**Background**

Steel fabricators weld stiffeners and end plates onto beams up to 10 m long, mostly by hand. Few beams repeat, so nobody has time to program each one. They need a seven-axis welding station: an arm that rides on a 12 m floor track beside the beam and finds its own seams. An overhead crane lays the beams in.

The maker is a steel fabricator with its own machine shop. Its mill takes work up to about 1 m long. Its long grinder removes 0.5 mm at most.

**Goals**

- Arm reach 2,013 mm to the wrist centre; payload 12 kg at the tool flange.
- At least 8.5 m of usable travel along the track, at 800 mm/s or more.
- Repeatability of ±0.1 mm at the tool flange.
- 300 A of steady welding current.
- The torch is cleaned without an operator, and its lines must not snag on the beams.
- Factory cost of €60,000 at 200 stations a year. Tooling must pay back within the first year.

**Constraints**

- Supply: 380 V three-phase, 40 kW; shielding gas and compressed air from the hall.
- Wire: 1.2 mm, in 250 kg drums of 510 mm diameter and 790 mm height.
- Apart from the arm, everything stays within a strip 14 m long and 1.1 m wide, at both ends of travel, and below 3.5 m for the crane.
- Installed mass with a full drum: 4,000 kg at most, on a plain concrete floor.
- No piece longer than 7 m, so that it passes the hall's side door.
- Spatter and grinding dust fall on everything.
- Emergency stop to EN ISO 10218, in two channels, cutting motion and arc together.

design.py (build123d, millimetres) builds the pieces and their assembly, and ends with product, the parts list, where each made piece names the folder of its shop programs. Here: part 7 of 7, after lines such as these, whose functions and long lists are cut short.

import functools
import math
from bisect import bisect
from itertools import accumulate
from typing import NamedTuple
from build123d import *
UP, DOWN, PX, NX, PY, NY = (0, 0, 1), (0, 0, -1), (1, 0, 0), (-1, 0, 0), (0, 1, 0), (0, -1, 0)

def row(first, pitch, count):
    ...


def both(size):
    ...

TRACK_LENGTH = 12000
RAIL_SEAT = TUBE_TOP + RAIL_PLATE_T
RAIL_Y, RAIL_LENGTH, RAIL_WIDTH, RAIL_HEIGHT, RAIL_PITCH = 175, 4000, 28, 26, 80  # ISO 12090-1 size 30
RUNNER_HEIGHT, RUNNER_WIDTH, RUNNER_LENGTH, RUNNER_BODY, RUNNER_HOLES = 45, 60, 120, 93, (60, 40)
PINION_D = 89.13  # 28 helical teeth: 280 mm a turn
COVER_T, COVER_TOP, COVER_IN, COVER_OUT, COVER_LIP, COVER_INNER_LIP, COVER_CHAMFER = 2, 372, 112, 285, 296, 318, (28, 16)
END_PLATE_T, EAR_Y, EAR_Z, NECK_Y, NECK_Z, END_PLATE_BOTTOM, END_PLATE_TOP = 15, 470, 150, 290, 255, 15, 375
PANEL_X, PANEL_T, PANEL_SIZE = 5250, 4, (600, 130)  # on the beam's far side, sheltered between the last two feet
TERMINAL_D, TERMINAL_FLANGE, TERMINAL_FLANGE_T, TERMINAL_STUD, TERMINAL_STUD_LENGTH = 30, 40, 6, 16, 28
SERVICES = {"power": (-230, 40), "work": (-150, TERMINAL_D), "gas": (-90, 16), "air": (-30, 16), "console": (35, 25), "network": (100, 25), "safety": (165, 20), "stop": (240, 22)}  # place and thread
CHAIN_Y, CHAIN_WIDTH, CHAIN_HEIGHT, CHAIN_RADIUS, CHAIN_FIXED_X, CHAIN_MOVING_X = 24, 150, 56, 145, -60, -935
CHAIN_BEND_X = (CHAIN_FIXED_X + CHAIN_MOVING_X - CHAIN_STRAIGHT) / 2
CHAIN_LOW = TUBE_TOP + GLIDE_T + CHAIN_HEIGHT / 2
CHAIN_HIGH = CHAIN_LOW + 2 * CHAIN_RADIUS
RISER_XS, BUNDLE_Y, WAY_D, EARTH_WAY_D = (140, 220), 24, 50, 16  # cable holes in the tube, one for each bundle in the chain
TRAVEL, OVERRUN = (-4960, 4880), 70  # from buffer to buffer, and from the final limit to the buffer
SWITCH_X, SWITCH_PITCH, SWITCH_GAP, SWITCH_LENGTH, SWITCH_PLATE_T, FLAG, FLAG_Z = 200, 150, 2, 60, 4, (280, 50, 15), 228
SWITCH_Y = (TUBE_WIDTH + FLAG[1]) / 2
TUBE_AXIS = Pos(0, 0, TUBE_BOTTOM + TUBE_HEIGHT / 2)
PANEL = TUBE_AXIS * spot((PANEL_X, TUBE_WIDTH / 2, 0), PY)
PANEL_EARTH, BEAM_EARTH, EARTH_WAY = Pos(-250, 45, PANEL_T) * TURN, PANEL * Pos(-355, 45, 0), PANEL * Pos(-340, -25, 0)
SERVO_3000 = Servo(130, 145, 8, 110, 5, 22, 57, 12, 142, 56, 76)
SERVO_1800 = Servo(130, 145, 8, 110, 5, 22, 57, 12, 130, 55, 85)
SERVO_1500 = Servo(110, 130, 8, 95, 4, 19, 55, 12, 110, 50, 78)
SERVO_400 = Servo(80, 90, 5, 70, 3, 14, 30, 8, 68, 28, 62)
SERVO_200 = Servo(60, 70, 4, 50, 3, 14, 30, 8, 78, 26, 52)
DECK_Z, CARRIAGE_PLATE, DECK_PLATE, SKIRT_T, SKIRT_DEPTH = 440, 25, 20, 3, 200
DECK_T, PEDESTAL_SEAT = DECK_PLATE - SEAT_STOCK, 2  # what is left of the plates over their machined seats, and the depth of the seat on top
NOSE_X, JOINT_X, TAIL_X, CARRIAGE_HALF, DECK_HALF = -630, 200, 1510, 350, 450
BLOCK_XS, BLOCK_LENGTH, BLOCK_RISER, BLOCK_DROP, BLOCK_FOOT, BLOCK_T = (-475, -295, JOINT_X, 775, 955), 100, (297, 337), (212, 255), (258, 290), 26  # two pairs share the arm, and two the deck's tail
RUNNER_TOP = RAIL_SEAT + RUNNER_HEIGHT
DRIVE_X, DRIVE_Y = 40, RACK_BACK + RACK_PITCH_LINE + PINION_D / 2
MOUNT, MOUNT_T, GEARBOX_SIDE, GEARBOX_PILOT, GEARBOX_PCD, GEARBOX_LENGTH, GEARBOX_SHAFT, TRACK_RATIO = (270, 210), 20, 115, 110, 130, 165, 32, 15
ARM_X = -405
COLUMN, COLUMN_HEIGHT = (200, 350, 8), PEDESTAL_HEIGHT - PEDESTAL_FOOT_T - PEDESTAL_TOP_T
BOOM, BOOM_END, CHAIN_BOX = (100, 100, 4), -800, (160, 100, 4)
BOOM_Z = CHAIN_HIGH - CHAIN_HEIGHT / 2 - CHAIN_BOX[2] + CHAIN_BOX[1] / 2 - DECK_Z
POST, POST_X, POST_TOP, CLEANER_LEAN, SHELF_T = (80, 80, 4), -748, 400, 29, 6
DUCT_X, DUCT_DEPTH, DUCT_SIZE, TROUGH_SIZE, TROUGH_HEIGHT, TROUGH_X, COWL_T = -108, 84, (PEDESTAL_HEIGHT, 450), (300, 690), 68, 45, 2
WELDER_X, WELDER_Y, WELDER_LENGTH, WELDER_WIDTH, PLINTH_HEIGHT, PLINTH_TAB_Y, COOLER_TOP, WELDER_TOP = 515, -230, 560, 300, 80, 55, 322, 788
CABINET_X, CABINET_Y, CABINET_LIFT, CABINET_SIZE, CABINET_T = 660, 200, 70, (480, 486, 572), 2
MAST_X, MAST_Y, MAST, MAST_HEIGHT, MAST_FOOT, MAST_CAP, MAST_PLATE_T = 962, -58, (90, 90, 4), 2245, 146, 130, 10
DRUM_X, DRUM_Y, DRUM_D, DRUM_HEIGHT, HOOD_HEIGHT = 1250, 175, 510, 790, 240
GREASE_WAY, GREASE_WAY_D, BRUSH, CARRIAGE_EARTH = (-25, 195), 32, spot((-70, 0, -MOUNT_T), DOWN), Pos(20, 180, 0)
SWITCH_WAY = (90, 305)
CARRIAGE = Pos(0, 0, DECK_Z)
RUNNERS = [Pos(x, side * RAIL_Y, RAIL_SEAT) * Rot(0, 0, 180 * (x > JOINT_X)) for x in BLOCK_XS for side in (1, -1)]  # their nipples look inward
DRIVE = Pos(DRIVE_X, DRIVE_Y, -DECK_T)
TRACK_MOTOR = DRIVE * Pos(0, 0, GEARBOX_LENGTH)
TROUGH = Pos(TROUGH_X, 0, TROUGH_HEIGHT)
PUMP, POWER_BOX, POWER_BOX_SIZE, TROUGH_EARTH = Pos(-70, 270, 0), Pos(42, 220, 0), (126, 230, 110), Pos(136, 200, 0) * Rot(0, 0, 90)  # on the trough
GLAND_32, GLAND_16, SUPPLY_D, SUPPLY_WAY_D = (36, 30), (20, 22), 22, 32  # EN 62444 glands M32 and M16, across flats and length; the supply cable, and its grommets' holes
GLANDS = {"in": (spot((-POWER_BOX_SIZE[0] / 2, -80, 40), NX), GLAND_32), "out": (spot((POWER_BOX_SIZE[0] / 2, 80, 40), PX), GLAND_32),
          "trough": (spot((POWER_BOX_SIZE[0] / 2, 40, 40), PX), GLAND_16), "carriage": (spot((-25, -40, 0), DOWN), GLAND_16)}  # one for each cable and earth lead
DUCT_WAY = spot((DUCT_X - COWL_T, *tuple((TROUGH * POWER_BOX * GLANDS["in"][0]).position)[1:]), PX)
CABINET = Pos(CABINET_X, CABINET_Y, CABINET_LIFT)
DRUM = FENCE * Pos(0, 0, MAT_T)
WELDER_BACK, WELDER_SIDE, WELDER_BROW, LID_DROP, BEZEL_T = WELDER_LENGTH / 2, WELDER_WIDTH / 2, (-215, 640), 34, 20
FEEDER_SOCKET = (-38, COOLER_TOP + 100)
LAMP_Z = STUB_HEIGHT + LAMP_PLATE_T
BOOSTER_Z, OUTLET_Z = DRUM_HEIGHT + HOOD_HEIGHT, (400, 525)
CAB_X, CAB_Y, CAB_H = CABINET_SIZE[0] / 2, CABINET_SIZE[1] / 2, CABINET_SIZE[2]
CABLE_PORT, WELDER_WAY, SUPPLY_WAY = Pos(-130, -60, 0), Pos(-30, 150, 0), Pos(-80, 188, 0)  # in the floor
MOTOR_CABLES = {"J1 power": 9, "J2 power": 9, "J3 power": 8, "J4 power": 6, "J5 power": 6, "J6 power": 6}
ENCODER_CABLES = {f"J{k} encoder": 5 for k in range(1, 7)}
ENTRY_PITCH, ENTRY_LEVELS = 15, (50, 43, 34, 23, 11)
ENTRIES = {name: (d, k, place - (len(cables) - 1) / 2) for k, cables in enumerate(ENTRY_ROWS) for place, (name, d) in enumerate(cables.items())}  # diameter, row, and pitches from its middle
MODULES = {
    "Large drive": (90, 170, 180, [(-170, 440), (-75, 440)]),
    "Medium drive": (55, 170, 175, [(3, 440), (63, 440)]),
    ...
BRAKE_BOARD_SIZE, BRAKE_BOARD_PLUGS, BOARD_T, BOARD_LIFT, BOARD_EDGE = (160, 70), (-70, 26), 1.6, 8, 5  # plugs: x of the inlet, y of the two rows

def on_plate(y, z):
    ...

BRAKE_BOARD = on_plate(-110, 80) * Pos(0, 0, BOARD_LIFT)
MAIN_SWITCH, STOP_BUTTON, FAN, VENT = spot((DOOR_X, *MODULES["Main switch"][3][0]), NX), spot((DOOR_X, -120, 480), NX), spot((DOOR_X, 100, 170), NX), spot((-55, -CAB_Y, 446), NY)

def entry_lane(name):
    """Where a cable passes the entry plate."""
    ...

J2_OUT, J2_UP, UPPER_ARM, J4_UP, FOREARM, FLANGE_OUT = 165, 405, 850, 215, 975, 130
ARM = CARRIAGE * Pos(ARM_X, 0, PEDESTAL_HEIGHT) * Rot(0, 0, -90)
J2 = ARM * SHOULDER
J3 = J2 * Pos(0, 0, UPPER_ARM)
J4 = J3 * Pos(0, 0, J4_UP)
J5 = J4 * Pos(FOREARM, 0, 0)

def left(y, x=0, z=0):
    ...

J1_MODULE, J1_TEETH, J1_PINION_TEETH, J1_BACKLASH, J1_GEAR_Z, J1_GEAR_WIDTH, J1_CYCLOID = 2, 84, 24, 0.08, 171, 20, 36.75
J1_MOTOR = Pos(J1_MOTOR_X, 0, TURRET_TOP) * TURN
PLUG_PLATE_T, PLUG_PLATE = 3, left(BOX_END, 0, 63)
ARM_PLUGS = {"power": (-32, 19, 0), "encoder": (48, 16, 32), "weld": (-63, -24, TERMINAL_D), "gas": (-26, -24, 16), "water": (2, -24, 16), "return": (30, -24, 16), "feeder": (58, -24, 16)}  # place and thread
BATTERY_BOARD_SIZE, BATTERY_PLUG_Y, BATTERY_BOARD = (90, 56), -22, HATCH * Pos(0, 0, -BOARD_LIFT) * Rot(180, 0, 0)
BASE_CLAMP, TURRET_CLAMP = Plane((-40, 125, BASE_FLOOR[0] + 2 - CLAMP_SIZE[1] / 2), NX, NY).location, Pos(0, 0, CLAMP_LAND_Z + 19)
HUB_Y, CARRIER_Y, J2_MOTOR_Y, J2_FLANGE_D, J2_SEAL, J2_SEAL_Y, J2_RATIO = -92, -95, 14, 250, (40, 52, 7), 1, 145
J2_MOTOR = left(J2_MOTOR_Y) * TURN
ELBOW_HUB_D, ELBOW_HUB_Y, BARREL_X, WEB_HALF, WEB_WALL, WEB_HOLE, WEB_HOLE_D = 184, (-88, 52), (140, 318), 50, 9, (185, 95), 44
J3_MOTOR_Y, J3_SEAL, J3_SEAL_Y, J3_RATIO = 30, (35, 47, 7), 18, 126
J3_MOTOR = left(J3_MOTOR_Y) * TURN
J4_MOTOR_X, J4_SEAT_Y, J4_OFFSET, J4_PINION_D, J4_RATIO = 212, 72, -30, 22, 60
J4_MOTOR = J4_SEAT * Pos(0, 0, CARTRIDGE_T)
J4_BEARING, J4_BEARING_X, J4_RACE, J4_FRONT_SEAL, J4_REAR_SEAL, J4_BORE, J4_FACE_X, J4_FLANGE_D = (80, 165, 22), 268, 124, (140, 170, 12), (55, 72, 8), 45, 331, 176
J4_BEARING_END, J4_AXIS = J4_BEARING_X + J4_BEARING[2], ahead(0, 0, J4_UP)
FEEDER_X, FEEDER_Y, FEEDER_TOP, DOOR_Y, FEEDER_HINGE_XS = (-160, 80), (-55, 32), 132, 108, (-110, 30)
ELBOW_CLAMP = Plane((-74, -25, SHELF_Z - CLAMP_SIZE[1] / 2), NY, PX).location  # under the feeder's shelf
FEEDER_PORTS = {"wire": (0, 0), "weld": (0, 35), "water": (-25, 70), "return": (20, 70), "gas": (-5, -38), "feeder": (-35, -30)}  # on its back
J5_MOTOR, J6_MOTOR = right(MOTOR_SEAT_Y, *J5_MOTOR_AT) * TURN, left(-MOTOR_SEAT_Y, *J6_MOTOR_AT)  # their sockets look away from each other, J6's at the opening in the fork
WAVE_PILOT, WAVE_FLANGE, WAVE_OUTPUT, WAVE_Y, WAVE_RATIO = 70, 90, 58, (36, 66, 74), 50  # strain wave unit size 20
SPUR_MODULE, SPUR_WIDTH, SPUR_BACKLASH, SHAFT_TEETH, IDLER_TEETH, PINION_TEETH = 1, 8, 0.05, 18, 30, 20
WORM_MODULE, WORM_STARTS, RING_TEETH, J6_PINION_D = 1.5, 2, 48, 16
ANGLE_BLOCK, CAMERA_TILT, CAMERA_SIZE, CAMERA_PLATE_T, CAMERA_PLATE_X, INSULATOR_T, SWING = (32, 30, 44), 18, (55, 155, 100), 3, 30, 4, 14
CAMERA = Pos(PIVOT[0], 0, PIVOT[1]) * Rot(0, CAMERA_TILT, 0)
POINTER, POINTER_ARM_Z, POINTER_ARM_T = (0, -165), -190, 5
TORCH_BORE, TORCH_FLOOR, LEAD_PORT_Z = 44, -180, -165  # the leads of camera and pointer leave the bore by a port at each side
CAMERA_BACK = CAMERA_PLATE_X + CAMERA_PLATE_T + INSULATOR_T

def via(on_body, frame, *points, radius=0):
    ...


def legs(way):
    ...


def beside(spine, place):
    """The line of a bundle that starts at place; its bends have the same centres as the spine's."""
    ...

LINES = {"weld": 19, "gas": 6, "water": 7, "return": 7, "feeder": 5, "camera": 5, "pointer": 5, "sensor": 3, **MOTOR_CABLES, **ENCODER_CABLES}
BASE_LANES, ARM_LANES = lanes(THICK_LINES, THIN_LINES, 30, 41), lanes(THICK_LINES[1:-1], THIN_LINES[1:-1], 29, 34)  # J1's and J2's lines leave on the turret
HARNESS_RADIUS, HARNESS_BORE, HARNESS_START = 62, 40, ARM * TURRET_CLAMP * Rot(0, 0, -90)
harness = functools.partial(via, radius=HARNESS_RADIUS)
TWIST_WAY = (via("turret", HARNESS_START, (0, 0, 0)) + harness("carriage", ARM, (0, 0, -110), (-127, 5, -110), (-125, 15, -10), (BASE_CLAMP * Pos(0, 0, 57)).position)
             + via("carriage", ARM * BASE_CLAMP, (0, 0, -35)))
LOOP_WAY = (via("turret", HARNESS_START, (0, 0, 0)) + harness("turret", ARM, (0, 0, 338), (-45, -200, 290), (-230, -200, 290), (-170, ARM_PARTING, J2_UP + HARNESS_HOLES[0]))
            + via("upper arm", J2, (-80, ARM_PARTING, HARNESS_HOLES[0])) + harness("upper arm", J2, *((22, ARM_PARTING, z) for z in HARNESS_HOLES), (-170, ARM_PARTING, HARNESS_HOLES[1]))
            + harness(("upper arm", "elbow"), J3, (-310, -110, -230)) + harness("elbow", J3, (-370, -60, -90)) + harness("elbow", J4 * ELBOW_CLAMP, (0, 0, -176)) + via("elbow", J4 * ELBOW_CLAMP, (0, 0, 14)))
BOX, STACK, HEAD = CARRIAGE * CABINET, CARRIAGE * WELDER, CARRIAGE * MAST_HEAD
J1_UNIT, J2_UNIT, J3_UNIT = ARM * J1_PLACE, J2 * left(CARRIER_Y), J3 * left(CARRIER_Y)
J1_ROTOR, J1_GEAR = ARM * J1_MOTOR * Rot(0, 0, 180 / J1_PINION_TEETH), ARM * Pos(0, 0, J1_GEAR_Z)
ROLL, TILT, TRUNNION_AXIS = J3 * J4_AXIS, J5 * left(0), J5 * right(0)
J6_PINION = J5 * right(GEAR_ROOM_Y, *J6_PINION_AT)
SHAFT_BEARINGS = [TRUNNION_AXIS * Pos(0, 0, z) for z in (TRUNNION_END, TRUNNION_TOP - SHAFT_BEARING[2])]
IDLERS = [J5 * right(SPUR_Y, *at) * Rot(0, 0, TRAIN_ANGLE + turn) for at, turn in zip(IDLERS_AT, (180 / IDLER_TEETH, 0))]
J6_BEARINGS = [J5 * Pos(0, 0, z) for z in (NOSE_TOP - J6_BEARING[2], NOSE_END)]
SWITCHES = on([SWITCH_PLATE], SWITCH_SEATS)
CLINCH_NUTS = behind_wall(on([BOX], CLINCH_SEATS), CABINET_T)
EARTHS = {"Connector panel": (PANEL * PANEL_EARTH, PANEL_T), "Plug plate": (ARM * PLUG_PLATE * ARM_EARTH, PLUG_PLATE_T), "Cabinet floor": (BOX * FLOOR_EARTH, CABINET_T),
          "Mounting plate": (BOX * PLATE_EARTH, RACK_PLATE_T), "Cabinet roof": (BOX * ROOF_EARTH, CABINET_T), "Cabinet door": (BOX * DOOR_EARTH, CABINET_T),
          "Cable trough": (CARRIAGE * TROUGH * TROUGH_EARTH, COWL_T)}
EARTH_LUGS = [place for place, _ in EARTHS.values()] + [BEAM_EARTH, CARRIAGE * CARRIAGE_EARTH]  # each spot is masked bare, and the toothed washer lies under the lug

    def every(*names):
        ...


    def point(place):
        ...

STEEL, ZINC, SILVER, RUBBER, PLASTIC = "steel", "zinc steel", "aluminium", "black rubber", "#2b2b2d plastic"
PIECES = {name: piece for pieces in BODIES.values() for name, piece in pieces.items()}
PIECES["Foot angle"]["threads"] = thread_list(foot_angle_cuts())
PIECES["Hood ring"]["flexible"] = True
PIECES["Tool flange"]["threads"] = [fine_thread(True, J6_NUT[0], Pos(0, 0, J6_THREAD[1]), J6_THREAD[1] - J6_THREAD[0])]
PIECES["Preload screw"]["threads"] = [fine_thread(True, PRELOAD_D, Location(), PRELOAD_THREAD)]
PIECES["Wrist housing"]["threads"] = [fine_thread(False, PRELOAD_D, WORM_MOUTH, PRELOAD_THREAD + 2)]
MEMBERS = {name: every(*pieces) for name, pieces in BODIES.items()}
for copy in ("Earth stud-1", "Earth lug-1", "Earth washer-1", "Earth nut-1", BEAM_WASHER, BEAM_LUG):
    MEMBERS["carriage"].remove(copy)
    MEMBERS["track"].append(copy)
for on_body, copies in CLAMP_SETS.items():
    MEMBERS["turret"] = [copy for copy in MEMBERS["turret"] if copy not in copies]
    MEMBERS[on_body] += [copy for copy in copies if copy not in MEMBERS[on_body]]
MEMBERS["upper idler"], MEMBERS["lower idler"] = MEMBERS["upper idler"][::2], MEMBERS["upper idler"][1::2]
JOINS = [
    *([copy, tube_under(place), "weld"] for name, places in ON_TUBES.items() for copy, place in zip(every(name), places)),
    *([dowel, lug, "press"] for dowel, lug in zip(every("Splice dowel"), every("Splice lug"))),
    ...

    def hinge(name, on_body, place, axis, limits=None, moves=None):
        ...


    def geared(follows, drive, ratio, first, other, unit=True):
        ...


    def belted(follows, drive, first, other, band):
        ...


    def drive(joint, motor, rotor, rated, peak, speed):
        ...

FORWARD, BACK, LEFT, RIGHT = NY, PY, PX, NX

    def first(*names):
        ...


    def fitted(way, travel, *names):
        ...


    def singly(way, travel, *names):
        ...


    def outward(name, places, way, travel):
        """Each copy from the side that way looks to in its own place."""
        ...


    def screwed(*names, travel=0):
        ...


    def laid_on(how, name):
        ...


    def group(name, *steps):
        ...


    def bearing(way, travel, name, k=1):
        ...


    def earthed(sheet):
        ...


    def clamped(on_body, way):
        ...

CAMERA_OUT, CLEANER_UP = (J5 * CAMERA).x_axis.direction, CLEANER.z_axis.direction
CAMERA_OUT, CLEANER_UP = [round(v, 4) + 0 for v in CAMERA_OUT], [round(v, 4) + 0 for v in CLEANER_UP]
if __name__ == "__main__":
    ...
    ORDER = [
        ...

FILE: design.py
        group("J4 gear", first("J4 cartridge"), fitted(RIGHT, 35, "@J4 pinion"), bearing(LEFT, 25, "J4 pinion bearing", 2), fitted(LEFT, 15, "J4 lock nut")),
        fitted(LEFT, 75, "@J4 gear"), fitted(LEFT, 40, "J4 motor", "J4 rotor"), *screwed("J4 motor screw"),
        group("forearm", first("Forearm"), fitted(BACK, 15, "Forearm dowel")), fitted(FORWARD, 20, "@forearm"), *screwed("Forearm screw"),
        group("shelf", first("Feeder bracket"), *clamped("elbow", DOWN)), fitted(BACK, 15, "@shelf"), *screwed("Feeder bracket screw"), fitted(UP, 20, "Wire feeder", "Feeder door"), *screwed("Feeder screw"),

        fitted(RIGHT, 180, "Wrist motor-1", "J5 rotor"), fitted(LEFT, 180, "Wrist motor-2", "J6 rotor"), *screwed("Wrist motor screw"),
        *(group(f"idler {k}", {"put": [f"Idler gear-{k}"]}, bearing(RIGHT, 15, "Idler bearing", k)) for k in (1, 2)),
        # A tube backs the lower bearing's inner ring as the flange goes in; the upper bearing is pressed by both rings at once, with flange and nose on one stepped anvil.
        group("J6 spindle", first("Wrist nose"), bearing(DOWN, 15, "J6 bearing", 2), fitted(DOWN, 85, "Tool flange"), bearing(UP, 60, "J6 bearing"), fitted(FORWARD, 10, "J6 key"), fitted(UP, 50, "J6 ring gear"), fitted(UP, 20, "J6 lock nut")),
        group("wrist", first("Wrist housing"), fitted(DOWN, 55, "J6 seal"), fitted(LEFT, 90, "J6 shim"), bearing(LEFT, 90, "Pinion bearing"), fitted(DOWN, 55, "@J6 spindle"), *screwed("Nose screw"),
              fitted(LEFT, 100, "J6 pinion"), bearing(LEFT, 30, "Pinion bearing", 2), fitted(LEFT, 20, "Preload screw"), fitted(RIGHT, 15, "Pinion gear"), *screwed("J6 grease plug"),
              fitted(RIGHT, 20, "Cheek dowel"), fitted(RIGHT, 20, *every("Idler spacer")[:2]), fitted(RIGHT, 20, "@idler 1"), fitted(RIGHT, 20, "@idler 2"), fitted(RIGHT, 20, *every("Idler spacer")[2:]),
              fitted(RIGHT, 15, "Cheek cover"), *screwed("Cheek screw"), bearing(RIGHT, 15, "Trunnion bearing")),
        fitted(DOWN, 110, "@wrist"), fitted(LEFT, 45, "J5 reducer case", "J5 reducer output", "J5 wave generator"), *screwed("J5 case screw"), *screwed("Wrist screw", travel=140),
        group("trunnion", first("Trunnion"), bearing(LEFT, 15, "Shaft bearing"), fitted(RIGHT, 50, "J6 shaft"), bearing(RIGHT, 25, "Shaft bearing", 2), fitted(LEFT, 15, "Shaft gear")), fitted(RIGHT, 45, "@trunnion"), *screwed("Trunnion screw"),
        fitted(LEFT, 30, "J5 motor pulley", "J5 pulley"), fitted(RIGHT, 30, "J6 motor pulley", "J6 pulley"), *screwed("J5 set screw", "J6 set screw"), laid_on("wound", "J5 belt"), laid_on("wound", "J6 belt"),
        fitted(LEFT, 25, "Left side cover"), fitted(RIGHT, 25, "Right side cover"), *screwed("Side cover screw"),

        fitted(DOWN, 20, "Torch mount", "Torch neck", "Gas nozzle"), *screwed("Torch screw"),
        group("camera", first("Camera"), *(fitted([-v for v in CAMERA_OUT], 10, name) for name in ("Camera insulator", "Camera plate", "Camera bush")), *screwed("Camera screw")),
        group("camera bracket", first("Extension plate"), fitted(BACK, 10, "Camera mount plate"), fitted(FORWARD, 10, "Height plate"), *screwed("Extension screw"), fitted(FORWARD, 10, "Angle block"), *screwed("Height screw"),
              fitted(FORWARD, 50, "@camera"), *screwed("Pivot screw")),
        fitted(FORWARD, 20, "@camera bracket"), *screwed("Camera mount screw"), fitted(RIGHT, 15, "Pointer arm"), *screwed("Pointer arm screw"), fitted(UP, 10, "Laser pointer"), *screwed("Pointer screw"),

        fitted(UP, 20, "Cabinet post"), group("cabinet", first("Cabinet shell"), fitted(PY, 10, "Cabinet far wall"), fitted(DOWN, 35, "Cabinet floor"), fitted(NX, 10, "Door rail"),
                                                fitted(UP, 15, "Welder grommet", "Supply grommet-2"), fitted(PY, 15, "Vent filter frame", "Vent filter mat"), *screwed("Vent screw"),
                                                *outward("Clinch nut", CLINCH_NUTS, UP, 10), *earthed("Cabinet floor"), laid_on("opened", "Cabinet grommet"), fitted(PX, 15, "Cabinet handle"), *screwed("Handle screw")),
        fitted(UP, 20, "@cabinet"), *screwed("Cabinet screw"),
        group("drives", first("Mounting plate"), *earthed("Mounting plate"), fitted(NX, 20, *MODULES), *screwed("Module screw"), fitted(NX, 15, "Brake board spacer"), fitted(NX, 15, "Brake board"), *screwed("Brake board screw")),
        fitted(UP, 560, "@drives"), *screwed("Mounting plate screw"), fitted(NX, 340, "Main switch shaft"), group("roof", first("Cabinet roof"), *earthed("Cabinet roof")), fitted(UP, 30, "@roof"), *screwed("Roof screw"),

        group("door", first("Cabinet door"), *earthed("Cabinet door"), fitted(PX, 10, "Door gasket"), fitted(NX, 55, "Stop button"), fitted(PX, 50, "Switch nut"),
              fitted(PX, 30, "Main switch coupling"), *screwed("Main switch screw"), fitted(NX, 25, "Main switch knob"), fitted(PX, 10, "Fan filter frame", "Fan filter mat"), fitted(PX, 10, "Cabinet fan"), fitted(PX, 10, "Fan guard"),
              *screwed("Fan screw"), fitted(PX, 10, "Fan nut")), fitted(NX, 70, "@door"), *screwed("Door screw"),
        fitted(UP, 100, "Cooler plinth", "Cooler", "Welder", "Welder lid", "Welder bezel", "Cooler bumper"), *screwed("Plinth screw"),
        group("mast", first("Mast foot"), *singly(UP, 20, "Mast", "Mast cap", "Mast stub", "Lamp plate"), fitted(PY, 20, "Jib"), fitted(NX, 15, "Mast grommet"),
              *singly(PY, 160, "Eye bolt nut"), fitted(DOWN, 20, "Eye bolt"), fitted(PY, 20, "Jib plug"), {"put": ["Balancer-1"], "path": [[0, 0, 7], [0, -18, 0], [0, 0, -60]]},
              fitted(UP, 15, "Lamp stem", "Lamp lens"), *screwed("Lamp screw")),
        fitted(UP, 30, "@mast"), *screwed("Mast screw"),
        group("hood", first("Drum hood"), fitted(UP, 20, "Wire booster", "Conduit socket"), fitted(DOWN, 260, "Booster nut")),
        group("drum", first("Wire drum"), fitted(UP, 800, "Wire coil"), fitted(UP, 30, "@hood"), laid_on("opened", "Hood ring")), fitted(UP, 240, "@drum"),
        fitted(PX, 15, "Tail skirt"), fitted(NY, 15, "Flank skirt-1"), fitted(PY, 15, "Flank skirt-2"), *screwed("Flank skirt screw"), fitted(NY, 110, "Near deck skirt"), fitted(PY, 110, "Far deck skirt"),
        *screwed("Tail skirt screw", "Deck skirt screw"),
    ]

    # ------------------------------------------------------------ cables and hoses

    def cable(d, *runs, finish=RUBBER):
        """Straight from corner to corner; a bend's radius is three and a half diameters, unless its corner names one."""
        way = [station for run in runs for station in run]
        straights = legs(way)
        turns = [math.tan(math.radians(before.get_angle(after)) / 2) for before, after in zip(straights, straights[1:])]
        reaches = [0, *(max((corner.radius or 3.5 * d) * turn, d) * (turn > 1e-3) for corner, turn in zip(way[1:], turns)), 0]
        room = [leg.length / max(a + b, leg.length) for leg, a, b in zip(straights, reaches, reaches[1:])]
        marks = [(way[0].body, way[0].at, straights[0])]
        for k, corner in enumerate(way[1:-1]):
            bodies = corner.body if isinstance(corner.body, tuple) else [corner.body] * 2
            for on_body, leg, step in zip(bodies, straights[k:], both(reaches[k + 1] * min(room[k:k + 2]))):
                at = corner.at + leg.normalized() * step
                marks += [(on_body, at, leg)] * (min((at - marks[-1][1]).length, (at - way[-1].at).length) > 1.5)
        marks.append((way[-1].body, way[-1].at, straights[-1]))
        return {"d": d, "finish": finish, "through": [[on_body, [round(v, 2) + 0 for v in at], [round(v, 3) + 0 for v in leg.normalized()]] for on_body, at, leg in marks]}

    def line(name, *runs):
        """One of the arm's harness."""
        return cable(LINES[name], *runs, finish=HOSES.get(name, RUBBER))

    def deck(*points, radius=0):
        return via("carriage", CARRIAGE, *points, radius=radius)

    def inside(*points):
        return via("carriage", BOX, *points)

    def plug(on_body, motor, size, which, lead=45):
        """Into a motor's power (0) or encoder (1) socket."""
        x, y, z = size.sockets()[which]
        return via(on_body, motor, (x + lead, y, z), (x, y, z))

    def behind_panel(name, *depths):
        return via("track", PANEL, *((SERVICES[name][0], 0, PANEL_T - depth) for depth in depths))

    def through_chain(name, side, z, depth=16):
        """From the panel, along the tube and round the chain to the boom; side, z is the place in the chain."""
        y, low, bend, riser, middle = CHAIN_Y + side, CHAIN_LOW + z, CHAIN_RADIUS - z, RISER_XS[side > 0] - z, TUBE_AXIS.position.Z + z
        turn = [(CHAIN_BEND_X - bend / math.cos(math.pi / 12) * math.sin(a), y, CHAIN_LOW + CHAIN_RADIUS - bend / math.cos(math.pi / 12) * math.cos(a)) for a in row(math.pi / 12, math.pi / 6, 6)]
        return (behind_panel(name, depth) + via("track", Location(), (PANEL_X + SERVICES[name][0], y, middle), (riser + 55, y, middle), (riser - 20, y, low))
                + via("carriage", Location(), (CHAIN_FIXED_X - 20, y, low)) + via("carriage", Location(), *turn, radius=bend)
                + via("carriage", Location(), (CHAIN_MOVING_X - 30, y, CHAIN_HIGH - z)) + deck((BOOM_END, y, BOOM_Z - z)))

    def through_pedestal(side, z, y, level):
        """Out of the column, and across the duct to a lane in the trough."""
        return deck((ARM_X + COLUMN[0] / 2 + 50, CHAIN_Y + side, BOOM_Z - z), (DUCT_X - 57, y, level))

    def terminal(name, k=0, y=0, lead=45, x=0):
        """Out of a unit in the cabinet; y is the height on its front."""
        depth, places = MODULES[name][2:]
        return via("carriage", BOX * on_plate(*places[k]), (x, y, depth), (x, y, depth + lead))

    def board_terminal(x, y):
        return via("carriage", BOX * BRAKE_BOARD, (x, y, 14), (x, y, 60))

    def out_of_cabinet(name, start):
        """Down through the entry plate, to its row's level over the deck."""
        x, y, _ = (CABINET * CABLE_PORT * entry_lane(name)).position
        return start + deck((x, y, min(start[-1].at.Z - DECK_Z - 20, CABINET_LIFT + 110)), (x, y, ENTRY_LEVELS[ENTRIES[name][1]]))

    def lane(name):
        """The place (y, z) of a cable from the cabinet in the trough."""
        _, k, place = ENTRIES[name]
        return 72 + 9 * place, ENTRY_LEVELS[k]

    def into_trough(name, start, *ends):
        return out_of_cabinet(name, start) + deck(*((x, *lane(name)) for x in (JOINT_X + 60, *ends)))

    def over_trough(name, start, x, z=TROUGH_HEIGHT + 60):
        """Along the trough, and up through its window."""
        return into_trough(name, start, x) + deck((x, lane(name)[0], z))

    def from_cabinet(name, *runs):
        return cable(ENTRIES[name][0], *runs)

    def to_controller(name, side, z, y):
        """From the panel through chain, pedestal and trough."""
        return from_cabinet(name, through_chain(name, side, z), through_pedestal(side, z, *lane(name)), into_trough(name, terminal("Motion controller", 0, y))[::-1])

    def to_track_motor(name, start, y, which, lead):
        return from_cabinet(name, out_of_cabinet(name, start), deck((JOINT_X + 15, y, ENTRY_LEVELS[-1]), (JOINT_X + 15, y, 150)), plug("carriage", CARRIAGE * TRACK_MOTOR, SERVO_1800, which, lead))

    def to_switch(k):
        """Down through the carriage plate, round the cover's lip and over the L block."""
        (x, y), top = SWITCH_WAY, FLAG_Z + FLAG[2] / 2 + SWITCH_GAP + SWITCH_LENGTH
        x, end, high = x + 5 * k - 2.5, SWITCHES[k].position.X, RUNNER_TOP + BLOCK_T + 8
        return deck((x, y, ENTRY_LEVELS[0])) + via("carriage", Location(), (x, y, COVER_LIP - 20), (x, SWITCH_Y + 20, COVER_LIP - 20), (x, SWITCH_Y + 20, high), (end, SWITCH_Y, high), (end, SWITCH_Y, top))

    def gland(name, *leads):
        place, (_, reach) = GLANDS[name]
        return via("carriage", CARRIAGE * TROUGH * POWER_BOX * place, *((0, 0, reach + lead) for lead in (0, *leads)))

    def arm_plug(name, *out):
        x, y, d = ARM_PLUGS[name]
        return via("carriage", ARM * PLUG_PLATE, *((x, -y, PLUG_PLATE_T + z) for z in out))

    def welder_front(y, z):
        return via("carriage", STACK, (-WELDER_BACK - 16, y, z), (-WELDER_BACK - 95, y, z))

    def through_j1(name):
        """From the plug plate through the base's clamp and the tube to the turret's clamp."""
        socket = name if name in ARM_PLUGS else "power" if name in MOTOR_CABLES else "encoder"
        return arm_plug(socket, -TERMINAL_STUD_LENGTH if name == "weld" else -16, -47) + beside(TWIST_WAY, HARNESS_START * BASE_LANES[name])[::-1]

    def onto_turret(name, z, *points):
        return through_j1(name) + via("turret", HARNESS_START * BASE_LANES[name], (0, 0, z - TURRET_CLAMP.position.Z)) + via("turret", ARM, *points)

    def up_the_arm(name, *onward):
        """Round both loops and on from the elbow's clamp; the bundle closes up in the shoulder's loop."""
        spine = LOOP_WAY + harness("elbow", J3, *onward[:-1]) + via("elbow", J3, onward[-1])
        wide, close = (beside(spine, HARNESS_START * places[name]) for places in (BASE_LANES, ARM_LANES))
        return through_j1(name) + wide[1:4] + [station._replace(radius=0) if k == len(spine) - 5 else station for k, station in enumerate(close[4:])]

    def to_elbow_motor(name, *points):
        return up_the_arm(name, UNDER_SHELF, UNDER_SHELF + (0, 75, 0)) + via("elbow", J3, *points)

    def to_feeder(name):
        """It turns under the shelf, and comes up behind the feeder."""
        y, z = FEEDER_PORTS[name]
        return up_the_arm(name, UNDER_SHELF, UNDER_SHELF + (0, 130, 0), UNDER_SHELF + (-250, 130, 0)) + via("elbow", J4, (FEEDER_X[0] - 88, y, z), (FEEDER_X[0] - 18, y, z))

    def into_j4(name, rise, y, z):
        """Round the shelf's edge, and between the feeder's nose and the bracket to the place y, z in J4's tube."""
        x = FEEDER_X[1] + 38
        return up_the_arm(name, UNDER_SHELF + (-18, 0, 0), UNDER_SHELF + (40, -50, 0)) + via("elbow", J4, (x, FEEDER_Y[0] - 25, rise), (x, y, z), (BARREL_X[0] + 20, y, z))

    def through_j4(name, angle, y, z):
        """Beside the torch's lines through the tube, and on along a corner of the forearm's neck."""
        a, b = (18 * turn(math.radians(angle)) for turn in (math.cos, math.sin))
        return into_j4(name, 4 * b, a, b) + via("forearm", J4, (J4_FACE_X, a, b), (390, y, z), (490, y, z))

    def through_wrist(y, z):
        """One of the torch's lines, from the feeder to the torch mount; y, z is its place in the bundle over J5."""
        return beside(TORCH_WAY, J5 * Pos(z, y, TORCH_FLOOR))[::-1]

    def to_torch(name, rise, y, z):
        """From the plug plate up the arm, and with the torch's lines into the torch mount."""
        _, start, *way = through_wrist(y, z)
        return into_j4(name, rise, *tuple((J4.inverse() * Pos(start.at)).position)[1:]) + way

    def to_torch_side(name, rise, y, z):
        """With the torch's lines, and out by a port of the torch mount."""
        return to_torch(name, rise, y, z)[:-1] + via("flange", J5, (z, y, LEAD_PORT_Z), (0, math.copysign(65, y), LEAD_PORT_Z))

    def lug(name, lead=30, rise=50):
        """Out of the lug on a sheet's earth stud, on the beam or on the carriage plate."""
        place = EARTH_LUGS[[*EARTHS, "beam", "carriage"].index(name)]
        return via("track" if name in ("Connector panel", "beam") else "carriage", place, (16, 0, 4.7), (16 + lead, 0, 4.7), (16 + lead, 0, rise))

    def from_pump(k):
        """Down through the trough and the carriage plate."""
        x, y, z = GREASE_WAY[0] + 4.2 * (k % 4 - 1.5), GREASE_WAY[1] + 4.2 * (k // 4 - 1), TROUGH_HEIGHT + 24 - 4.2 * (k // 4)
        return deck((x, PUMP.position.Y - 45, z), (x, y, z), (x, y, -DECK_T - 14))

    def to_runner(k):
        """Along the plate's edge, and round the cover's lip to the nipple."""
        runner, z = RUNNERS[k], DECK_Z - DECK_T - 14
        x, side = (runner * Pos(100, 0, 0)).position.X, math.copysign(1, runner.position.Y)
        edge, lip = side * (COVER_OUT - 5 - 4.2 * (k // 2)), side * (COVER_OUT + 15)
        return (from_pump(k) + via("carriage", Location(), (-150 - 2 * k, GREASE_WAY[1], z), (-150 - 2 * k, edge, z), (x, edge, z), (x, lip, z - 20), (x, lip, COVER_LIP - 16), (x, side * 210, COVER_LIP - 16), (x, side * 210, RAIL_SEAT + 35))
                + via("carriage", runner, (100, 0, 35), (RUNNER_LENGTH / 2 + 10, 0, 35)))

    def over_motors(y):
        return via("forearm", J4, (550, y, 44), (585, y, 65), (740, y, 65), (785, y, 62))

    DRIVES = [("Medium drive", 1), ("Medium drive", 0), ("Large drive", 1), ("Large drive", 0), *(("Small drive", k) for k in range(3))]
    ARM_DRIVES = [("Large drive", 0), ("Large drive", 1), ("Medium drive", 1), *(("Small drive", k) for k in range(3))]
    HOSES, EARTH_LEAD = {"gas": "blue rubber", "water": "blue rubber", "return": "red rubber"}, "green rubber"
    UNDER_SHELF = (Pos(0, 0, J4_UP) * ELBOW_CLAMP * Pos(0, 0, 78)).position
    # The torch has no jacketed cable in the arm: wire liner, water-cooled current cable, water and gas run loose, each bending by its own size.
    # They slide through the fork and make an open turn in the forearm's neck, which gives the 70 that J5 draws at the ends of its range (bends of 3.5 diameters or more) and takes the twist of J4 and J6.
    TORCH_LINES = [(8, 4.5, 5, "clear"), (12, -6, 4, RUBBER), (7, -3.5, -6, HOSES["water"]), (6, 4, -4, HOSES["gas"])]
    SLACK_TURN = [(x, 38 * math.cos(math.radians(a)), 38 * math.sin(math.radians(a))) for x, a in zip(row(535, -35, 5), row(30, 60, 5))]
    TORCH_WAY = (via("flange", J5, (0, 0, TORCH_FLOOR)) + via(("forearm", "wrist"), J5, (0, 0, 34), radius=84) + via("forearm", J4, (868, 0, 34), (760, 0, -16), radius=84)
                 + via("forearm", J4, (575, 0, -16), *SLACK_TURN, (345, 0, 0), radius=46) + via("elbow", J4, (BARREL_X[0] + 20, 0, 0), (FEEDER_X[1] + 28, 0, 0)))
    # The wire conduit goes through the balancer's ring and hangs in a free loop, which the arm draws out as it reaches away from the mast; its bends leave no set in the wire.
    CONDUIT_RADIUS, CONDUIT_LOOP_Z = 160, 900
    conduit = functools.partial(via, radius=CONDUIT_RADIUS)
    CONDUIT_WAY = (conduit("carriage", CARRIAGE * DRUM, (0, 0, BOOSTER_Z + OUTLET_Z[1]), (0, 0, BOOSTER_Z + 800)) + conduit("carriage", HEAD, (60, 167, -265), (-420, 167, -265))
                   + conduit("carriage", CARRIAGE, (330, 270, CONDUIT_LOOP_Z), (50, 420, CONDUIT_LOOP_Z)) + conduit("elbow", J4, (FEEDER_X[0] - 300, 0, 0), (FEEDER_X[0] - 18, 0, 0)))

    # 400 V three-phase with neutral and earth, 63 A: panel, chain, power box, main switch. Nothing branches before the switch, so with it off only its shrouded terminals are live.
    # After it one breaker gives 40 A through the two welder contactors to the welder, and the other 20 A through the filter and the two safety contactors to the seven drives.
    # Motors (peak current): track 16 A and J3 14 A on the medium drives, J1 and J2 26 A on the large ones, J4 8 A, J5 and J6 5 A on the small ones (230 V); each has a power and an encoder cable.
    # What a motor gives back goes through its drive's chopper into the built-in resistor: 35 ohm and 100 W in the large drives, 50 ohm and 80 W in the medium ones, 100 ohm and 40 W in the small ones.
    # A fieldbus, and a lead with 24 V and both channels of safe torque off, run from the controller through all seven drives; a brake is released only once its drive holds torque.
    # 24 V, 20 A from the power supply, through the fuse block: 8 A for the controller (1.7 A) and what it feeds (drives' logic 2.1 A, contactors 0.8 A, pump 0.8 A, camera 0.5 A,
    # cleaner, lamp, pointer and travel switches 0.8 A), 6.3 A for the brake board (4.4 A: six brakes by the motor socket, the track's by its own lead), 1 A for the fan.
    # The welder's own fused outputs drive the feeder with its tacho and gas valve (3.8 A) and the assist drive (1.7 A), so that the wire follows the arc.
    # Stop circuit, two channels: the buttons on cabinet and track and, by the safety socket, the console's button, the guard's gates and the enabling switch outside the arm's reach.
    # Each takes the drives' torque and opens all four contactors, which cuts drives, brakes, arc and wire feed. The controller also reads the travel switches and the collision sensor.
    # That sensor's normally closed contact has its own two-core lead from the torch mount to the 41-pole socket; from there the four-core torch cable takes it and the pointer's supply to the controller.
    # 3.6 V from the battery board keeps all seven encoders counting. Welding current, 350 A steady and 500 A in bursts, in 120 mm2: welder, weld terminal, feeder, torch, and back from the workpiece
    # by the insulated work terminal and the chain, apart from the mains cable; gas, water and its return run beside it.
    # Beam and carriage are earthed in 16 mm2; panel, trough, cabinet, roof, door and arm base each have their lug; the motors are earthed in their cables.
    # Leads that share a plug are drawn one by one
    CABLES = [
        cable(SUPPLY_D, through_chain("power", -30, 0), through_pedestal(-30, 0, *tuple(DUCT_WAY.position)[1:]), gland("in")),
        cable(SUPPLY_D, gland("out", 34), deck((310, 320, 12)), via("carriage", BOX * SUPPLY_WAY, (0, 0, 12 - CABINET_LIFT), radius=3 * SUPPLY_D), terminal("Main switch", 0, -35, 150)[::-1]),
        cable(19, through_chain("work", 32, 0, TERMINAL_STUD_LENGTH), through_pedestal(32, 0, 125, 30), deck((JOINT_X + 70, 125, 30), (JOINT_X + 70, 125, 250), (140, 0, COOLER_TOP + 60)), welder_front(75, COOLER_TOP + 60)[::-1]),
        to_controller("console", 16, 6, 60), to_controller("network", -14, 5, 25), to_controller("safety", -14, -5, 65),
        cable(5, behind_panel("stop", 45, 90), behind_panel("safety", 90, 16)),
        cable(10, through_chain("gas", 16, -6), through_pedestal(16, -6, 37, 37), deck((-26, 37, 37), (-26, 37, 100), (-62, 37, 150)), arm_plug("gas", 100, 22), finish=HOSES["gas"]),
        cable(10, through_chain("air", 26, 15)[:-1], deck((BOOM_END - 20, CHAIN_Y + 6, BOOM_Z - 15), (POST_X, CHAIN_Y + 6, BOOM_Z - 15), (POST_X, CHAIN_Y + 6, POST_TOP + 2)), finish=HOSES["gas"]),
        cable(18, terminal("Main switch", 0, 35, 125, 12), inside((-55, 150, 400)), terminal("Welder breaker", 0, 30, 130)[::-1]),
        cable(12, terminal("Welder breaker", 0, -25, 90), terminal("Welder contactor", 0, 30, 50)[::-1]), cable(12, terminal("Welder contactor", 0, -25), terminal("Welder contactor", 1, 30)[::-1]),
        cable(18, terminal("Welder contactor", 1, -25)[:1], inside((-30, 200, 125)), via("carriage", BOX * WELDER_WAY, (0, 0, 45), (0, 0, 10 - CABINET_LIFT)),
              deck((WELDER_X + WELDER_BACK + 82, 90, 10)), via("carriage", STACK, (WELDER_BACK + 82, 80, 10), (WELDER_BACK + 95, 80, 712), (WELDER_BACK + 26, 80, 712))),
        from_cabinet("welder", out_of_cabinet("welder", terminal("Motion controller", 0, -30)), deck((JOINT_X + 40, 40, ENTRY_LEVELS[-1]), (JOINT_X + 5, -40, 150)), welder_front(0, COOLER_TOP + 60)[::-1]),
        to_track_motor("track power", terminal("Medium drive", 0, -45), -10, 0, 60), to_track_motor("track encoder", terminal("Medium drive", 0, 60), 15, 1, 60),
        to_track_motor("track brake", board_terminal(-46, -BRAKE_BOARD_PLUGS[1]) + inside((-40, -64, 130)), 3, 0, 60),
        cable(4, arm_plug("encoder", 22, 80), deck((DRIVE_X, DRIVE_Y - 90, 350), (DRIVE_X + 115, DRIVE_Y - 60, 310)), plug("carriage", CARRIAGE * TRACK_MOTOR, SERVO_1800, 1)),
        *(from_cabinet(name, into_trough(name, terminal("Motion controller", 0, -45), SWITCH_WAY[0] + 5 * k), to_switch(k)) for k, name in enumerate(("home switch", "limit switch"))),
        from_cabinet("pump", over_trough("pump", terminal("Motion controller", 0, -55), 15), deck((-15, 110, TROUGH_HEIGHT + 60), (-15, PUMP.position.Y - 45, TROUGH_HEIGHT + 60))),
        from_cabinet("cleaner", into_trough("cleaner", terminal("Motion controller", 0, -65)), through_pedestal(26, -15, *lane("cleaner"))[::-1],
                     deck((POST_X + 90, CHAIN_Y + 26, BOOM_Z + 15), (POST_X, CHAIN_Y - 6, BOOM_Z + 15), (POST_X, CHAIN_Y - 6, POST_TOP + 2))),
        from_cabinet("lamp", out_of_cabinet("lamp", terminal("Motion controller", 0, -20)), deck((MAST_X - 190, MAST_Y, 45), (MAST_X, MAST_Y, 45), (MAST_X, MAST_Y, MAST_HEIGHT + MAST_PLATE_T + LAMP_Z))),
        cable(6, via("carriage", STACK, (WELDER_BACK + 16, -80, 700), (WELDER_BACK + 50, -80, 700), (WELDER_BACK + 50, -80, 8)),
              deck((WELDER_X + WELDER_BACK + 50, WELDER_Y + 110, 8), (CABINET_X + 130, CABINET_Y - CAB_Y, 8), (CABINET_X + 130, DRUM_Y - 40, 8), (DRUM_X - 300, DRUM_Y - 40, 8), (DRUM_X - 300, DRUM_Y + 200, 8), (DRUM_X - 130, DRUM_Y + 245, 8), (DRUM_X - 120, DRUM_Y + 235, DRUM_HEIGHT + 20), (DRUM_X, DRUM_Y + 75, BOOSTER_Z), (DRUM_X, DRUM_Y + 75, BOOSTER_Z + 170), (DRUM_X, DRUM_Y + 38, BOOSTER_Z + 170))),
        *(from_cabinet(name, over_trough(name, terminal(*drive, -45), -14), arm_plug("power", 110, 22)) for name, drive in zip(MOTOR_CABLES, ARM_DRIVES)),
        *(from_cabinet(name, over_trough(name, terminal(*drive, 60), 0, 100), deck((-45, lane(name)[0] - 30, 145)), arm_plug("encoder", 110, 22)) for name, drive in zip(ENCODER_CABLES, ARM_DRIVES)),
        from_cabinet("brakes", over_trough("brakes", board_terminal(0, -BRAKE_BOARD_PLUGS[1]) + inside((-40, -100, 130)), -28), arm_plug("power", 110, 22)),
        from_cabinet("camera", over_trough("camera", terminal("Motion controller", 0, 15), -28), arm_plug("encoder", 110, 22)),
        from_cabinet("torch", over_trough("torch", terminal("Motion controller", 0, 20), 15, 110), deck((-45, 30, 160)), arm_plug("encoder", 110, 22)),
        cable(7, welder_front(*FEEDER_SOCKET), deck((20, -130, 400)), arm_plug("feeder", 80, 22)),
        cable(19, welder_front(-75, COOLER_TOP + 60), deck((20, -150, 390)), arm_plug("weld", 100, TERMINAL_FLANGE_T + 20)),
        *(cable(7, welder_front(y, 150), deck((-45, y - 140, 200)), arm_plug(name, 70, 22), finish=HOSES[name]) for name, y in (("water", -40), ("return", 40))),

        cable(14, terminal("Main switch", 0, 35, 85, -8), inside((-15, 205, 400)), terminal("Drive breaker", 0, 30, 90)[::-1]), cable(10, terminal("Drive breaker", 0, -25, 60), terminal("Mains filter", 0, 60)[::-1]),
        cable(10, terminal("Mains filter", 0, -45, 65), terminal("Safety contactor", 0, 30, 55)[::-1]), cable(10, terminal("Safety contactor", 0, -25), terminal("Safety contactor", 1, 30)[::-1]),
        *(cable(7, terminal("Safety contactor", 1, -25), inside((-90, 150, 330)), terminal(name, k, 20)[::-1]) for name, k in DRIVES),
        *(cable(5, terminal(*unit, y), terminal(*following, y)[::-1]) for y in (70, 31) for unit, following in zip([("Motion controller", 0), *DRIVES], DRIVES)),

        cable(6, terminal("Mains filter", 0, -25, 70), terminal("Power supply", 0, 45)[::-1]), cable(8, terminal("Power supply", 0, -35), terminal("Fuse block", 0, 18, 90)[::-1]),
        cable(6, terminal("Fuse block", 0, -7), inside((-100, 100, 330)), terminal("Motion controller", 0, -70)[::-1]),
        cable(6, terminal("Fuse block", 0, -14), inside((-30, 80, 170)), terminal("Safety contactor", 0, 26)[::-1]), cable(6, terminal("Safety contactor", 0, -15), terminal("Safety contactor", 1, 26)[::-1]),
        cable(6, terminal("Safety contactor", 1, -15), inside((-40, 70, 140)), board_terminal(BRAKE_BOARD_PLUGS[0], 0)[::-1]),
        cable(6, terminal("Motion controller", 0, 50), inside((-110, 20, 120)), board_terminal(0, BRAKE_BOARD_PLUGS[1])[::-1]),
        cable(5, via("carriage", BOX * STOP_BUTTON, (0, 0, -45), (0, 0, -90)), terminal("Motion controller", 0, 70)[::-1]),
        *(cable(4, terminal("Motion controller", 0, -38), terminal(name, k, 10)[::-1]) for name in ("Safety contactor", "Welder contactor") for k in range(2)),
        cable(3, terminal("Fuse block", 0, -20), via("carriage", BOX * FAN, (-95, 0, -70), (-95, 0, -22), (-60, 0, -22))),

        cable(8, behind_panel("power", 16, 70), via("track", EARTH_WAY, (0, 0, -60), (0, 0, 60)), lug("beam", 30, 60)[::-1], finish=EARTH_LEAD), cable(6, lug("beam", 10)[:2], via("track", PANEL * PANEL_EARTH, (42, 0, 12)), lug("Connector panel", 6)[1::-1], finish=EARTH_LEAD),
        cable(8, gland("carriage"), lug("carriage", 26)[1::-1], finish=EARTH_LEAD), cable(4, arm_plug("power", -16, -45), lug("Plug plate", 14, 35)[::-1], finish=EARTH_LEAD),
        cable(4, gland("trough", 16), lug("Cable trough", 22)[1::-1], finish=EARTH_LEAD),
        cable(8, terminal("Main switch", 0, -35, 45, -20), inside((25, 214, 360), (-35, 214, 300), (-20, 104, 55)), lug("Mounting plate", 30, 90)[::-1], finish=EARTH_LEAD),
        cable(5, terminal("Mains filter", 0, -60), inside((5, 60, 100)), lug("Mounting plate")[::-1], finish=EARTH_LEAD),
        *(cable(4, lug("Mounting plate"), inside((-120, 80, 110)), lug(sheet)[::-1], finish=EARTH_LEAD) for sheet in ("Cabinet floor", "Cabinet door", "Cabinet roof")),
        *(cable(4, to_runner(k), finish="clear") for k in range(len(RUNNERS))),
        cable(4, from_pump(len(RUNNERS)), deck((-60, 110, -DECK_T - 35)), via("carriage", CARRIAGE * DRIVE * BRUSH, (-35, 0, 20), (-7, 0, 20)), finish="clear"),

        cable(4, via("carriage", ARM * BATTERY_BOARD, (0, BATTERY_PLUG_Y, 9), (0, BATTERY_PLUG_Y, 30)), arm_plug("encoder", -50, -16)),
        line("J1 power", onto_turret("J1 power", 300, (-25, 85, 335), (-240, 85, 335)), plug("turret", ARM * J1_MOTOR, SERVO_3000, 0)),
        line("J1 encoder", onto_turret("J1 encoder", 290, (-25, 60, 398), (-205, 60, 398)), plug("turret", ARM * J1_MOTOR, SERVO_3000, 1)),
        line("J2 power", onto_turret("J2 power", 310), plug("turret", J2 * J2_MOTOR, SERVO_3000, 0, 60)), line("J2 encoder", onto_turret("J2 encoder", 290), plug("turret", J2 * J2_MOTOR, SERVO_3000, 1, 100)),
        line("J3 power", to_elbow_motor("J3 power", (-120, 118, 70)), plug("elbow", J3 * J3_MOTOR, SERVO_1500, 0)),
        line("J3 encoder", to_elbow_motor("J3 encoder", (-100, 165, 70)), plug("elbow", J3 * J3_MOTOR, SERVO_1500, 1)),
        line("J4 power", to_elbow_motor("J4 power", (80, 140, 125)), plug("elbow", J3 * J4_MOTOR, SERVO_400, 0, 30)),
        line("J4 encoder", to_elbow_motor("J4 encoder", (70, 165, 120)), plug("elbow", J3 * J4_MOTOR, SERVO_400, 1, 40)),
        line("J5 power", through_j4("J5 power", 179, -34, 40), plug("forearm", J4 * J5_MOTOR, SERVO_200, 0, 20)),
        line("J5 encoder", through_j4("J5 encoder", 201, -41, 33), plug("forearm", J4 * J5_MOTOR, SERVO_200, 1, 20)),
        line("J6 power", through_j4("J6 power", 157, -27, 45), over_motors(-18), plug("forearm", J4 * J6_MOTOR, SERVO_200, 0, 40)),
        line("J6 encoder", through_j4("J6 encoder", 135, -20, 48), over_motors(32), plug("forearm", J4 * J6_MOTOR, SERVO_200, 1)),
        *(line(name, to_feeder(name)) for name in FEEDER_PORTS if name in LINES),
        *(cable(d, through_wrist(y, z), finish=finish) for d, y, z, finish in TORCH_LINES),
        line("sensor", to_torch("sensor", 70, 10, -5.5)),
        line("camera", to_torch_side("camera", 90, 12, 0), via("flange", J5 * CAMERA * Pos(CAMERA_BACK + CAMERA_SIZE[0] / 2, 12, CAMERA_SIZE[2] / 2), (0, 0, 80), (0, 0, 42))),
        line("pointer", to_torch_side("pointer", -52, -11.5, -5), via("flange", J5, (0, -110, POINTER_ARM_Z + 140), (*POINTER, POINTER_ARM_Z + 140), (*POINTER, POINTER_ARM_Z + 112))),
        cable(6, CONDUIT_WAY, finish="clear"),
    ]

    product = {
        "name": "Seven-axis welding station on a covered floor track",
        "yearly": 200,
        "pieces": PIECES,
        "bodies": MEMBERS,
        "joins": JOINS,
        "joints": [
            {"name": "track", "type": "slide", "on": "track", "moves": "carriage", "at": [0, RAIL_Y, RUNNER_TOP], "axis": PX, "range": TRAVEL},
            hinge("j1", "carriage", J1_UNIT, UP, [-180, 180], "turret"), hinge("j2", "turret", J2_UNIT, LEFT, [-90, 165], "upper arm"), hinge("j3", "upper arm", J3_UNIT, RIGHT, [-85, 160], "elbow"),
            hinge("j4", "elbow", ROLL * Pos(0, 0, J4_BEARING_END), FORWARD, [-180, 180], "forearm"), hinge("j5", "forearm", J5, RIGHT, [-70, 235], "wrist"), hinge("j6", "wrist", J6_BEARINGS[0], DOWN, [-360, 360], "flange"),
            hinge("track pinion", "carriage", CARRIAGE * DRIVE, UP), hinge("track rotor", "carriage", CARRIAGE * TRACK_MOTOR, UP), hinge("j1 gear", "turret", J1_GEAR, UP), hinge("j1 rotor", "turret", J1_ROTOR, UP),
            hinge("j2 rotor", "turret", J2 * J2_MOTOR, LEFT), hinge("j3 rotor", "elbow", J3 * J3_MOTOR, RIGHT), hinge("j4 rotor", "elbow", J3 * J4_MOTOR, LEFT),
            hinge("j5 input", "forearm", J5 * left(WAVE_Y[2]), RIGHT), hinge("j5 rotor", "forearm", J4 * J5_MOTOR, RIGHT),
            hinge("j6 pinion", "wrist", J6_PINION, RIGHT), hinge("lower idler", "wrist", IDLERS[1], RIGHT), hinge("upper idler", "wrist", IDLERS[0], RIGHT),
            hinge("j6 shaft", "wrist", SHAFT_BEARINGS[0], RIGHT), hinge("j6 rotor", "forearm", J4 * J6_MOTOR, RIGHT),
        ],
        "stops": [{"joint": "track", "at": TRAVEL[0], "between": ["Striker-2", "Buffer-3"]}, {"joint": "track", "at": TRAVEL[1], "between": ["Striker-4", "Buffer-2"]}],
        "couples": [
            geared("track pinion", "track", -360 / (math.pi * PINION_D), "Track pinion-1", "Rack-3"), geared("track rotor", "track pinion", TRACK_RATIO, "Gearbox input-1", "Gearbox output-1"),
            geared("j1 gear", "j1", -J1_CYCLOID, "J1 input shaft-1", "J1 reducer carrier-1"), geared("j1 rotor", "j1 gear", -J1_TEETH / J1_PINION_TEETH, "J1 pinion-1", "Centre gear-1", False),
            geared("j2 rotor", "j2", J2_RATIO, "J2 input gear-1", "J2 reducer carrier-1"), geared("j3 rotor", "j3", -J3_RATIO, "J3 input gear-1", "J3 reducer carrier-1"),
            geared("j4 rotor", "j4", J4_RATIO, "J4 pinion-1", "J4 ring gear-1"),
            geared("j5 input", "j5", -WAVE_RATIO, "J5 wave generator-1", "J5 reducer output-1"), belted("j5 rotor", "j5 input", "J5 motor pulley", "J5 pulley", "J5 belt"),
            geared("j6 pinion", "j6", RING_TEETH / WORM_STARTS, "J6 pinion-1", "J6 ring gear-1"), geared("lower idler", "j6 pinion", -PINION_TEETH / IDLER_TEETH, "Idler gear-2", "Pinion gear-1", False),
            geared("upper idler", "lower idler", -1, "Idler gear-1", "Idler gear-2", False), geared("j6 shaft", "upper idler", -IDLER_TEETH / SHAFT_TEETH, "Shaft gear-1", "Idler gear-1", False),
            belted("j6 rotor", "j6 shaft", "J6 motor pulley", "J6 pulley", "J6 belt"),
        ],
        # rated: the motor at 3,000 rpm through its gearing, less the losses, or what the reducer bears if that is less; top speeds need up to 5,400 rpm
        "drives": [
            drive("track", "Track motor-1", "Track rotor-1", 1700, 5000, 930), drive("j1", "J1 motor-1", "J1 rotor-1", 900, 2400, 200), drive("j2", "J2 motor-1", "J2 rotor-1", 1170, 3000, 220),
            drive("j3", "J3 motor-1", "J3 rotor-1", 410, 1030, 220), drive("j4", "J4 motor-1", "J4 rotor-1", 50, 150, 400), drive("j5", "Wrist motor-1", "J5 rotor-1", 32, 73, 430),
            {**drive("j6", "Wrist motor-2", "J6 rotor-1", 16, 48, 720), "with": "j5"},
        ],
        "tools": [{"on": "Tool flange-1", "at": point(J5 * Pos(0, 0, -FLANGE_OUT)), "payload_kg": 12}],
        "cables": CABLES,
        "order": ORDER,
        "show": [
            {"move": {"track": -1300, "j1": 25, "j2": 20, "j3": -15}, "seconds": 1.6},
            {"move": {"j2": 48, "j3": 12, "j4": 25, "j5": 25, "j6": 70}, "seconds": 1},
            {"move": {"track": 3700, "j1": -15, "j4": -25, "j6": -70}, "seconds": 2.6, "steady": True},
            {"move": {"track": 0, "j1": 0, "j2": 0, "j3": 0, "j4": 0, "j5": 0, "j6": 0}, "seconds": 1.4},
        ],
        "stands": False,
        "mounted": every("Floor pad", "Anchor"),
        "spec": {"grams": 3300000, "size": [TRACK_LENGTH + 2 * END_PLATE_T, None, None], "volts": 380, "watts": 40000},
    }
